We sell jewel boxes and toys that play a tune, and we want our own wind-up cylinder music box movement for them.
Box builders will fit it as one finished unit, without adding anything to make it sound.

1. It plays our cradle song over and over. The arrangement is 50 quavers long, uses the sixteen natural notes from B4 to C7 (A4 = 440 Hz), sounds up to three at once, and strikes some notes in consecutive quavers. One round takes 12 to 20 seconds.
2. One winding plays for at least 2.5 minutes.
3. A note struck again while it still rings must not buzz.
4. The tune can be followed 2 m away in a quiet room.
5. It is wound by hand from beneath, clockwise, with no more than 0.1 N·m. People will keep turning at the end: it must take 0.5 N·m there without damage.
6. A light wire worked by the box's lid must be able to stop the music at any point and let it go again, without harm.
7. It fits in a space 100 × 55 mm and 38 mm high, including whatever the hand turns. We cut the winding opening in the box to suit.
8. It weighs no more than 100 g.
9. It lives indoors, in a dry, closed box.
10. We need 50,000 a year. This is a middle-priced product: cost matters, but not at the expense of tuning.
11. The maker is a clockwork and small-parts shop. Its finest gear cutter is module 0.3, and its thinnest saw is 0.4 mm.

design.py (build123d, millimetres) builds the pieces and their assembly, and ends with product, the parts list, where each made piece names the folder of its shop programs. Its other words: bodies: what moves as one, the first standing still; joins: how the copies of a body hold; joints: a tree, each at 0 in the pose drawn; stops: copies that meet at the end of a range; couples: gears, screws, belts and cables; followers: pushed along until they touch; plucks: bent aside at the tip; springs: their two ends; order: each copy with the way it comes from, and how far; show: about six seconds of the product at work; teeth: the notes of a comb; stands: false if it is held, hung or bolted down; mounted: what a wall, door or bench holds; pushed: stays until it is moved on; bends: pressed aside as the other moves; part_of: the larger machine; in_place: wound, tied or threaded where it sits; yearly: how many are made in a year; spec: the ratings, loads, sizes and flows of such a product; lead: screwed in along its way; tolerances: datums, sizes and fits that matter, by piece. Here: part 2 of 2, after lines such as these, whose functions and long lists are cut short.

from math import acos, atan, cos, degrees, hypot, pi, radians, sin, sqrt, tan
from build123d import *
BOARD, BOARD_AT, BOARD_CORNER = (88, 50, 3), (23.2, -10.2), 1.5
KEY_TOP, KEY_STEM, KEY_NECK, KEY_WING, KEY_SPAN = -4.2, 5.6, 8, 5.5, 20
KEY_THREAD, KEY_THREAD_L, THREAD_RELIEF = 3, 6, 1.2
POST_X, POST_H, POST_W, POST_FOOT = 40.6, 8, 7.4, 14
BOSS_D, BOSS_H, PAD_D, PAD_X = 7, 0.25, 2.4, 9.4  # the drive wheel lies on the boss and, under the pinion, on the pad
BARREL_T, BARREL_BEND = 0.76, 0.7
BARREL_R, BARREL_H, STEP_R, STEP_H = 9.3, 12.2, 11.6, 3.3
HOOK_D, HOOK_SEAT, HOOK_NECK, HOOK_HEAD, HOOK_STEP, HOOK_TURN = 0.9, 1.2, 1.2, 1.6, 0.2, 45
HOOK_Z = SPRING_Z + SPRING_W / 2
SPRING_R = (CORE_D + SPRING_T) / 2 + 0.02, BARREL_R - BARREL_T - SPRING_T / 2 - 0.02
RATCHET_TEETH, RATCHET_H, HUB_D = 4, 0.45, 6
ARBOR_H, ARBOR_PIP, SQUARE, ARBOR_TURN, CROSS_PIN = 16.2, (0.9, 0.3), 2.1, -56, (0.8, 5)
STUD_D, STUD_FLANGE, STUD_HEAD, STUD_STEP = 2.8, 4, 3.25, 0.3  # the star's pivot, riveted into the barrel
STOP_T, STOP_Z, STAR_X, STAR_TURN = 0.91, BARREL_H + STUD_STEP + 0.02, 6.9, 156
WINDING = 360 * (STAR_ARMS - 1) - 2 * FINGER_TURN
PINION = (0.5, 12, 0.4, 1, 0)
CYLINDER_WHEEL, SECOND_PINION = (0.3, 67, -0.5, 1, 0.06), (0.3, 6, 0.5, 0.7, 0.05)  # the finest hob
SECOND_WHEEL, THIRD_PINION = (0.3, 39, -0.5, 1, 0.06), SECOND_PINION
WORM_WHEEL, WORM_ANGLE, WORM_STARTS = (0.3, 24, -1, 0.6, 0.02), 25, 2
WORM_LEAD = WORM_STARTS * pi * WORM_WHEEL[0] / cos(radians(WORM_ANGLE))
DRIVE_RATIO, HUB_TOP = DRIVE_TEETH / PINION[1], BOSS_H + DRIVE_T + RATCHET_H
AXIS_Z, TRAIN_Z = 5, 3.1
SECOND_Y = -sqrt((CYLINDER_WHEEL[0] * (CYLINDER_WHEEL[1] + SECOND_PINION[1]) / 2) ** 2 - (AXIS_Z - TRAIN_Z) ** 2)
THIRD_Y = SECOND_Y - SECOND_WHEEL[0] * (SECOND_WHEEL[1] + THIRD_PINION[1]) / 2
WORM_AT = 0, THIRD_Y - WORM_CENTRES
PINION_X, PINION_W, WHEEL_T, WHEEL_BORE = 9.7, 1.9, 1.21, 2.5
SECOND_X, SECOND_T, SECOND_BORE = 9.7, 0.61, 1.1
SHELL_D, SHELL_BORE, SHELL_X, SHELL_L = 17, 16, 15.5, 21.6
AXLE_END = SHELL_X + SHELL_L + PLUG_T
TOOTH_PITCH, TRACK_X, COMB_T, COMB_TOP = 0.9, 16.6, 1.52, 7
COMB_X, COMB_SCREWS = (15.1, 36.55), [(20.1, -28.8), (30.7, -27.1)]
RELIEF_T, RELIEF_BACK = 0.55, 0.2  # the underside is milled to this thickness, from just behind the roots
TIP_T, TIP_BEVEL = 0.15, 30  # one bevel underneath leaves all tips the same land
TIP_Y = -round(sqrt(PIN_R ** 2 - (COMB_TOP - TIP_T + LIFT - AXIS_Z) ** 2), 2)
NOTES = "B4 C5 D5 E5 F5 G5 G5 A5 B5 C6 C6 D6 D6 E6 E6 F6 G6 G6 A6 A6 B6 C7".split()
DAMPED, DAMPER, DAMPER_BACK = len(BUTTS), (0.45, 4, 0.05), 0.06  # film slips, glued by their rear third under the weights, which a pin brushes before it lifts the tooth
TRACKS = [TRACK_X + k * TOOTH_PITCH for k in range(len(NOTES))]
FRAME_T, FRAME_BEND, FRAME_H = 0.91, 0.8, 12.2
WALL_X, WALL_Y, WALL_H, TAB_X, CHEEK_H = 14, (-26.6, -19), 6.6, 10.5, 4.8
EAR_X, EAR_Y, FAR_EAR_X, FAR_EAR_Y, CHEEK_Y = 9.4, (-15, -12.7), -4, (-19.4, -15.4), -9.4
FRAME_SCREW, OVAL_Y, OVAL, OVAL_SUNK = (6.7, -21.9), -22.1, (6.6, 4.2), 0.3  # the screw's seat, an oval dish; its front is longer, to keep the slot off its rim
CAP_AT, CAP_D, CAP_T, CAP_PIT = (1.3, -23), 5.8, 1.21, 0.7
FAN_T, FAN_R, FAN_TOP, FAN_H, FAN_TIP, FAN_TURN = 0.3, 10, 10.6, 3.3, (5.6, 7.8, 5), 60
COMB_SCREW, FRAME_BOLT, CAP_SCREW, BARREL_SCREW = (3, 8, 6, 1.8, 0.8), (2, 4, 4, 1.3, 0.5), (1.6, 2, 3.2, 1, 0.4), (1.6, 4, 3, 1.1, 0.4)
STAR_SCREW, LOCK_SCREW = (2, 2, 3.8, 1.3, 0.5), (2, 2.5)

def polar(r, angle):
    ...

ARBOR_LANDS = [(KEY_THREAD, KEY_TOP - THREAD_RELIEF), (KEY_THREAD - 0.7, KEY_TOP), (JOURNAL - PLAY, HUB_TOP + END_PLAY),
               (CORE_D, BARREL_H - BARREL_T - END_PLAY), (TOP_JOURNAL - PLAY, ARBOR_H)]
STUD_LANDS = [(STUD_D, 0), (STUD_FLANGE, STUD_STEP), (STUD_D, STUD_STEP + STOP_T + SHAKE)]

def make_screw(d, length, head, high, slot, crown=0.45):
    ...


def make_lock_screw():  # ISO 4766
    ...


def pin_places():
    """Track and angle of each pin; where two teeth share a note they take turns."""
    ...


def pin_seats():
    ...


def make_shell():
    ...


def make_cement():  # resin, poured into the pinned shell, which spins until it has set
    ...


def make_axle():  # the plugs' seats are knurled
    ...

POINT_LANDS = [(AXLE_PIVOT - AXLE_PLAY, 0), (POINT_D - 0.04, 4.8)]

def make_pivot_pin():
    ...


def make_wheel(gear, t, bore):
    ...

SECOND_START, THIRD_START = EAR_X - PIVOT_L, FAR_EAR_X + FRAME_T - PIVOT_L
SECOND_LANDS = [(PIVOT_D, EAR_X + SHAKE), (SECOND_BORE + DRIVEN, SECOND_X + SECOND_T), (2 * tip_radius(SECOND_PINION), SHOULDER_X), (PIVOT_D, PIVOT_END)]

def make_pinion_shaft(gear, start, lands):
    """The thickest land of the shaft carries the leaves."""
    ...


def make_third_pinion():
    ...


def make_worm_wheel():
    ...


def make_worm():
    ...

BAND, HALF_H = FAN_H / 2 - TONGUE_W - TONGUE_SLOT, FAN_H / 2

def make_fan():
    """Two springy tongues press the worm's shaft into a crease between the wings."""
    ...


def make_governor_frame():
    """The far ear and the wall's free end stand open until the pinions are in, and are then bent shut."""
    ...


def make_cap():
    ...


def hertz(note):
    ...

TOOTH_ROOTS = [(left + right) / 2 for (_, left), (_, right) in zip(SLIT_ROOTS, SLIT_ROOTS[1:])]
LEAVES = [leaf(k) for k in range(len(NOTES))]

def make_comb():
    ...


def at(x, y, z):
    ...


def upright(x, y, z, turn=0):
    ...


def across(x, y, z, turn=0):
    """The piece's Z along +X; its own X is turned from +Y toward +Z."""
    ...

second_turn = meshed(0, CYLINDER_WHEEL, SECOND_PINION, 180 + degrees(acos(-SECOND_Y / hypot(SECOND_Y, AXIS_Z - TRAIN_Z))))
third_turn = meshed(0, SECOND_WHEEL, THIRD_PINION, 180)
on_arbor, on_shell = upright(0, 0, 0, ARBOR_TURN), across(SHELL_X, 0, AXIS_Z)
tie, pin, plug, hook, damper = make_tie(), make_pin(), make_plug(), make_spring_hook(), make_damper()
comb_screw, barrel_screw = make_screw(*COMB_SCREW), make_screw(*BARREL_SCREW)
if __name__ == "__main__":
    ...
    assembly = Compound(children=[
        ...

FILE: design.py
        upright(STAR_X, 0, BARREL_H + STUD_LANDS[-1][1], -47) * make_screw(*STAR_SCREW, crown=0.1),  # Star screw-1
        across(0, 0, AXIS_Z) * make_axle(),  # Axle-1
        on_shell * make_shell(),  # Cylinder-1
        on_shell * make_cement(),  # Cement-1
        on_shell * plug,  # Plug-1
        on_shell * Pos(Z=SHELL_L) * Rot(Y=180) * plug,  # Plug-2
        *[on_shell * seat * pin for seat in pin_seats()],  # Pin
        across(PINION_X, 0, AXIS_Z, 270 + ARBOR_TURN * DRIVE_RATIO) * make_wheel(PINION, PINION_W, WHEEL_BORE),  # Cylinder pinion-1

        across(PINION_X + PINION_W, 0, AXIS_Z) * make_wheel(CYLINDER_WHEEL, WHEEL_T, WHEEL_BORE),  # Cylinder wheel-1
        across(AXLE_END + 0.05, 0, AXIS_Z) * make_pivot_pin(),  # Pivot pin-1
        upright(POST_X, 0, AXIS_Z + POINT_LANDS[1][0] / 2 + LOCK_SCREW[1], 100) * make_lock_screw(),  # Lock screw-1
        upright(0, 0, COMB_TOP) * make_comb(),  # Comb-1
        *[upright(x, TIP_Y - DAMPER_BACK, COMB_TOP - RELIEF_T) * damper for x in TRACKS[:DAMPED]],  # Damper
        *[upright(*place, COMB_TOP, turn) * comb_screw for place, turn in zip(COMB_SCREWS, (65, 14))],  # Comb screw
        upright(0, 0, 0) * make_governor_frame(),  # Governor frame-1
        upright(*FRAME_SCREW, FRAME_T - OVAL_SUNK, 95) * make_screw(*FRAME_BOLT),  # Governor screw-1
        across(0, SECOND_Y, TRAIN_Z, second_turn) * make_pinion_shaft(SECOND_PINION, SECOND_START, SECOND_LANDS),  # Second pinion-1
        across(SECOND_X, SECOND_Y, TRAIN_Z) * make_wheel(SECOND_WHEEL, SECOND_T, SECOND_BORE),  # Second wheel-1
        across(0, THIRD_Y, TRAIN_Z, third_turn) * make_third_pinion(),  # Third pinion-1
        across(WORM_AT[0], THIRD_Y, TRAIN_Z) * make_worm_wheel(),  # Worm wheel-1
        upright(*WORM_AT, 0, 90) * make_worm(),  # Worm-1
        upright(*WORM_AT, FAN_TOP - HALF_H, FAN_TURN) * Rot(X=90) * Pos(Z=-FAN_T / 2) * make_fan(),  # Fan-1
        upright(*CAP_AT, FRAME_H) * make_cap(),  # Cap-1
        upright(*CAP_AT, FRAME_H + CAP_T, 73) * make_screw(*CAP_SCREW),  # Cap screw-1
    ])


def made(folder, material, finish, **more):
    return {"folder": folder, "material": material, "finish": finish, **more}


def screw(name, size, finish="steel"):
    thread = {"male": True, "d": size[0], "pitch": {1.6: 0.35, 2: 0.4, 3: 0.5}[size[0]], "from": [0, 0, 0], "to": [0, 0, -size[1]]}
    return {"bought": f"{name} M{size[0]} x {size[1]}", "material": "steel", "finish": finish, "threads": [thread]}


def thread(male, d, pitch, start, end):
    return [{"male": male, "d": d, "pitch": pitch, "from": start, "to": end}]


def put(names, way, travel=25):
    return {"put": names.split(", "), "from": way, "travel": travel}


def hinge(name, on, moves, place, axis, **more):
    return {"name": name, "type": "hinge", "on": on, "moves": moves, "at": at(*place), "axis": axis, **more}


ABOVE, BELOW, LEFT, RIGHT = [0, 0, 1], [0, 0, -1], [-1, 0, 0], [1, 0, 0]
PINS = [f"Pin-{k + 1}" for k in range(len(pin_places()))]
DAMPERS = [f"Damper-{k + 1}" for k in range(DAMPED)]
CHORDS = {angle: [pin for pin, place in zip(PINS, pin_places()) if place[1] == angle] for _, angle in pin_places()}
FULL = WINDING - WINDING % (360 // RATCHET_TEETH)  # the last click before the stop
BRASS, STEEL = "brass C260", "free-cutting steel 11SMnPb30"
OLD_BRASS, OLD_ZINC, OLD_STEEL, DARK = "#6b5a35 brass", "#4f4f4a zinc", "#6e675a steel", "blackened steel"

product = {
    "name": "Wind-up music box movement, 22 notes",
    "yearly": 50000,

    "pieces": {
        "Board": made("board", "mahogany", "mahogany"),
        "Bedplate": made("bedplate", "zinc", OLD_ZINC),  # a die-casting alloy, as are the key and the drive wheel
        "Tie": made("tie", "mild steel S235", DARK),
        "Barrel": made("barrel", BRASS, OLD_BRASS),
        "Barrel screw": screw("slotted cheese head screw ISO1207", BARREL_SCREW, OLD_STEEL),
        "Spring hook": made("spring_hook", BRASS, OLD_BRASS),
        "Mainspring": made("mainspring", "spring steel", "steel", flexible=True),
        "Arbor": made("arbor", "alloy steel 42CrMo4", OLD_STEEL, threads=thread(True, KEY_THREAD, 0.5, [0, 0, KEY_TOP - KEY_THREAD_L], [0, 0, ARBOR_LANDS[0][1]])),
        "Click": made("click", "spring steel", "steel", flexible=True),
        "Drive wheel": made("drive_wheel", "zinc", OLD_ZINC),
        "Key": made("key", "zinc", "zinc", threads=thread(False, KEY_THREAD, 0.5, [0, 0, 0], [0, 0, -KEY_THREAD_L - 1])),
        "Cross pin": {"bought": "coiled spring pin ISO8750 {} x {}".format(*CROSS_PIN), "material": "spring steel", "finish": "steel"},
        "Finger disc": made("finger_disc", "steel C45", OLD_STEEL),
        "Star wheel": made("star_wheel", "steel C45", OLD_STEEL),
        "Star stud": made("star_stud", "cold-heading steel C10C", OLD_STEEL, set=True, threads=thread(False, STAR_SCREW[0], 0.4, [0, 0, STUD_LANDS[-1][1]], [0, 0, -BARREL_T - STUD_STEP])),
        "Star screw": screw("slotted cheese head screw DIN84", STAR_SCREW, OLD_STEEL),
        "Axle": made("axle", STEEL, OLD_STEEL),
        "Cylinder": made("cylinder", "brass C360", OLD_BRASS),
        "Cement": {"bought": "epoxy potting resin, 2 g", "material": "epoxy resin", "finish": "#5a3a1a plastic", "grams": 2},
        "Plug": made("plug", BRASS, OLD_BRASS),
        "Pin": made("pin", "spring steel", "steel"),
        "Cylinder pinion": made("cylinder_pinion", STEEL, DARK),
        "Cylinder wheel": made("cylinder_wheel", BRASS, OLD_BRASS),
        "Pivot pin": made("pivot_pin", "brass C360", OLD_BRASS),
        "Lock screw": screw("slotted set screw ISO4766", LOCK_SCREW, OLD_STEEL),
        "Comb": made("comb", "tool steel O1", "steel"),
        "Damper": made("damper", "PET", "clear", flexible=True),
        "Comb screw": screw("slotted pan head screw DIN85", COMB_SCREW),
        "Governor frame": made("governor_frame", BRASS, OLD_BRASS, set=True),
        "Governor screw": screw("slotted pan head screw ISO1580", FRAME_BOLT, DARK),
        "Second pinion": made("second_pinion", STEEL, OLD_STEEL),
        "Second wheel": made("second_wheel", BRASS, OLD_BRASS),
        "Third pinion": made("third_pinion", STEEL, OLD_STEEL),
        "Worm wheel": made("worm_wheel", "brass C360", OLD_BRASS),
        "Worm": made("worm", "steel C45", "steel"),
        "Fan": made("fan", BRASS, OLD_BRASS, flexible=True),
        "Cap": made("cap", "steel C45", "steel"),
        "Cap screw": screw("slotted pan head screw ISO1580", CAP_SCREW),
    },
    "bodies": {
        "frame": ["Bedplate-1"],
        "drive": ["Drive wheel-1"],
        "arbor": ["Arbor-1", "Spring hook-2", "Click-1", "Key-1", "Finger disc-1", "Cross pin-1"],
        "star": ["Star wheel-1"],
        "cylinder": ["Axle-1", "Cylinder-1", "Cement-1", "Plug-1", "Plug-2", "Cylinder pinion-1", "Cylinder wheel-1", *PINS],
        "second": ["Second pinion-1", "Second wheel-1"],
        "third": ["Third pinion-1", "Worm wheel-1"],
        "fan": ["Worm-1", "Fan-1"],
    },
    "joins": [
        *[[tie, held, "tie"] for tie in ("Tie-1", "Tie-2") for held in ("Bedplate-1", "Board-1")],
        *[[held, holder, "press"] for held, holder in (
            ("Spring hook-1", "Barrel-1"), ("Spring hook-2", "Arbor-1"), ("Cross pin-1", "Arbor-1"),
            ("Plug-1", "Axle-1"), ("Plug-2", "Axle-1"),
            ("Cylinder wheel-1", "Axle-1"), ("Cylinder pinion-1", "Axle-1"),
            ("Second wheel-1", "Second pinion-1"), ("Worm wheel-1", "Third pinion-1"))],
        *[[held, "Cement-1", "glue"] for held in ("Cylinder-1", "Plug-1", "Plug-2", *PINS)],
        *[[damper, "Comb-1", "glue"] for damper in DAMPERS],
        ["Star stud-1", "Barrel-1", "stake"],
        ["Fan-1", "Worm-1", "clamp"],  # by the spring of its tongues; it slips if it is caught
    ],
    "joints": [
        hinge("play", "frame", "drive", (0, 0, BOSS_H), ABOVE, range=[-FULL, 0], after={"wind": FULL}),
        hinge("wind", "drive", "arbor", (0, 0, BOSS_H), ABOVE, range=[0, WINDING], holds_by=["Click-1", "Drive wheel-1"]),
        hinge("star", "frame", "star", (STAR_X, 0, STOP_Z), ABOVE),  # its full arm keeps it to less than one turn
        hinge("cylinder", "frame", "cylinder", (SHELL_X, 0, AXIS_Z), RIGHT),
        hinge("second", "frame", "second", (SECOND_X, SECOND_Y, TRAIN_Z), RIGHT),
        hinge("third", "frame", "third", (WORM_AT[0], THIRD_Y, TRAIN_Z), RIGHT),
        hinge("fan", "frame", "fan", (*WORM_AT, TRAIN_Z), ABOVE),
    ],
    "couples": [
        {"follows": "cylinder", "drive": "play", "ratio": DRIVE_RATIO, "between": ["Cylinder pinion-1", "Drive wheel-1"]},
        {"follows": "second", "drive": "cylinder", "ratio": -CYLINDER_WHEEL[1] / SECOND_PINION[1], "between": ["Second pinion-1", "Cylinder wheel-1"]},
        {"follows": "third", "drive": "second", "ratio": -SECOND_WHEEL[1] / THIRD_PINION[1], "between": ["Third pinion-1", "Second wheel-1"]},
        {"follows": "fan", "drive": "third", "ratio": WORM_WHEEL[1] / WORM_STARTS, "between": ["Worm-1", "Worm wheel-1"]},
    ],
    "followers": [{"joint": "star", "between": ["Star wheel-1", "Finger disc-1"], "pushed": True}],
    "stops": [{"joint": "wind", "at": end, "between": ["Finger disc-1", "Star wheel-1"]} for end in (0, WINDING)],
    "bends": [["Click-1", "Drive wheel-1"]],
    "plucks": [[plucked, "Cylinder-1"] for plucked in ("Comb-1", *DAMPERS)],
    "springs": [{"copy": "Mainspring-1", "from": ["frame", at(*polar(SPRING_R[1], HOOK_TURN), HOOK_Z)], "to": ["arbor", at(*polar(-SPRING_R[0], ARBOR_TURN), HOOK_Z)]}],
    "teeth": [{"note_hz": hertz(note), "root": at(x, y, COMB_TOP - t / 2), "tip": at(x, TIP_Y, COMB_TOP - TIP_T / 2)} for x, y, note, (*_, t) in zip(TRACKS, TOOTH_ROOTS, NOTES, LEAVES)],
    "order": [
        {"put": ["Bedplate-1"]},
        {"group": "motor", "steps": [
            {"put": ["Barrel-1"]}, put("Star stud-1", ABOVE), {"put": ["Spring hook-1"], "path": [[*polar(-2, HOOK_TURN), 0], [0, 0, -15]]},
            {"group": "arbor", "steps": [{"put": ["Arbor-1"]}, put("Spring hook-2", [*polar(-1, ARBOR_TURN), 0], 6)]}, put("@arbor", BELOW),
            {"put": ["Mainspring-1"], "in_place": "wound"}, put("Click-1", BELOW), put("Drive wheel-1", BELOW)]},
        put("@motor", ABOVE), put("Barrel screw-1, Barrel screw-2", ABOVE),
        {"group": "cylinder", "steps": [
            {"put": ["Cylinder-1"]}, *[put(", ".join(pins), [0, *polar(1, angle)], 4) for angle, pins in CHORDS.items()],
            {"put": ["Cement-1"], "in_place": "poured"},
            {"group": "axle", "steps": [{"put": ["Axle-1"]}, put("Plug-1", LEFT)]}, put("@axle", LEFT, 35), put("Plug-2", RIGHT), put("Cylinder wheel-1", LEFT), put("Cylinder pinion-1", LEFT)]},
        {"put": ["@cylinder"], "path": [[0.8, 0, 0], [0, 0, 30]]}, put("Pivot pin-1", RIGHT), put("Lock screw-1", ABOVE),
        {"group": "governor", "steps": [
            {"put": ["Governor frame-1"]},
            {"group": "third", "steps": [{"put": ["Third pinion-1"]}, put("Worm wheel-1", LEFT)]}, {"put": ["@third"], "path": [[-0.6, 0, 0], [0, 0, 20]]},
            {"group": "second", "steps": [{"put": ["Second pinion-1"]}, put("Second wheel-1", LEFT)]}, {"put": ["@second"], "path": [[0.6, 0, 0], [0, 20, 0]]},
            {"group": "fan", "steps": [{"put": ["Worm-1"]}, put("Fan-1", ABOVE)]},
            {"put": ["@fan"], "path": [[0, 0, 0.92], [-1.3, -1.3, 0], [-25, 0, 0]], "lead": WORM_LEAD, "at": at(*WORM_AT, 0)},
            put("Cap-1", ABOVE), put("Cap screw-1", ABOVE)]},
        {"put": ["@governor"], "path": [[0, -0.8, 0], [0, 0, 30]]}, put("Governor screw-1", ABOVE),
        # Before the star goes on, the fan is held and a works key winds in the preload
        put("Finger disc-1", ABOVE), put("Cross pin-1", [*polar(-1, ARBOR_TURN), 0], 8), put("Star wheel-1", ABOVE), put("Star screw-1", ABOVE),
        {"group": "comb", "steps": [{"put": ["Comb-1"]}, put(", ".join(DAMPERS), BELOW, 5)]}, put("@comb", ABOVE), put("Comb screw-1, Comb screw-2", ABOVE),
        # The pivots and the worm get clock oil; the spring, ratchet, crown teeth and stopwork get grease
        put("Board-1", BELOW), {"put": ["Tie-1", "Tie-2"], "in_place": "tied"}, put("Key-1", BELOW),
    ],
    "show": [{"move": {"wind": 720}, "seconds": 2}, {"move": {"play": -round(360 / DRIVE_RATIO)}, "seconds": 5, "steady": True}],
    "spec": {"size": [*BOARD[:2], None], "rpm": 3370, "loads": [{"joint": "wind", "newton_metres": 0.5}]},  # the fan when half wound; a hand against the stop
    "tolerances": {
        "Governor frame": {"datums": [[6, -28, 0], [WALL_X, -22, TRAIN_Z]],
                           "features": [{"at": [x - FRAME_T / 2, y, TRAIN_Z], "position": 0.07}
                                        for x, y in ((WALL_X, SECOND_Y), (WALL_X, THIRD_Y), (EAR_X, SECOND_Y), (FAR_EAR_X + FRAME_T, THIRD_Y))]},
    },
    "stands": False, "mounted": ["Board-1"], "part_of": "musical box",
}
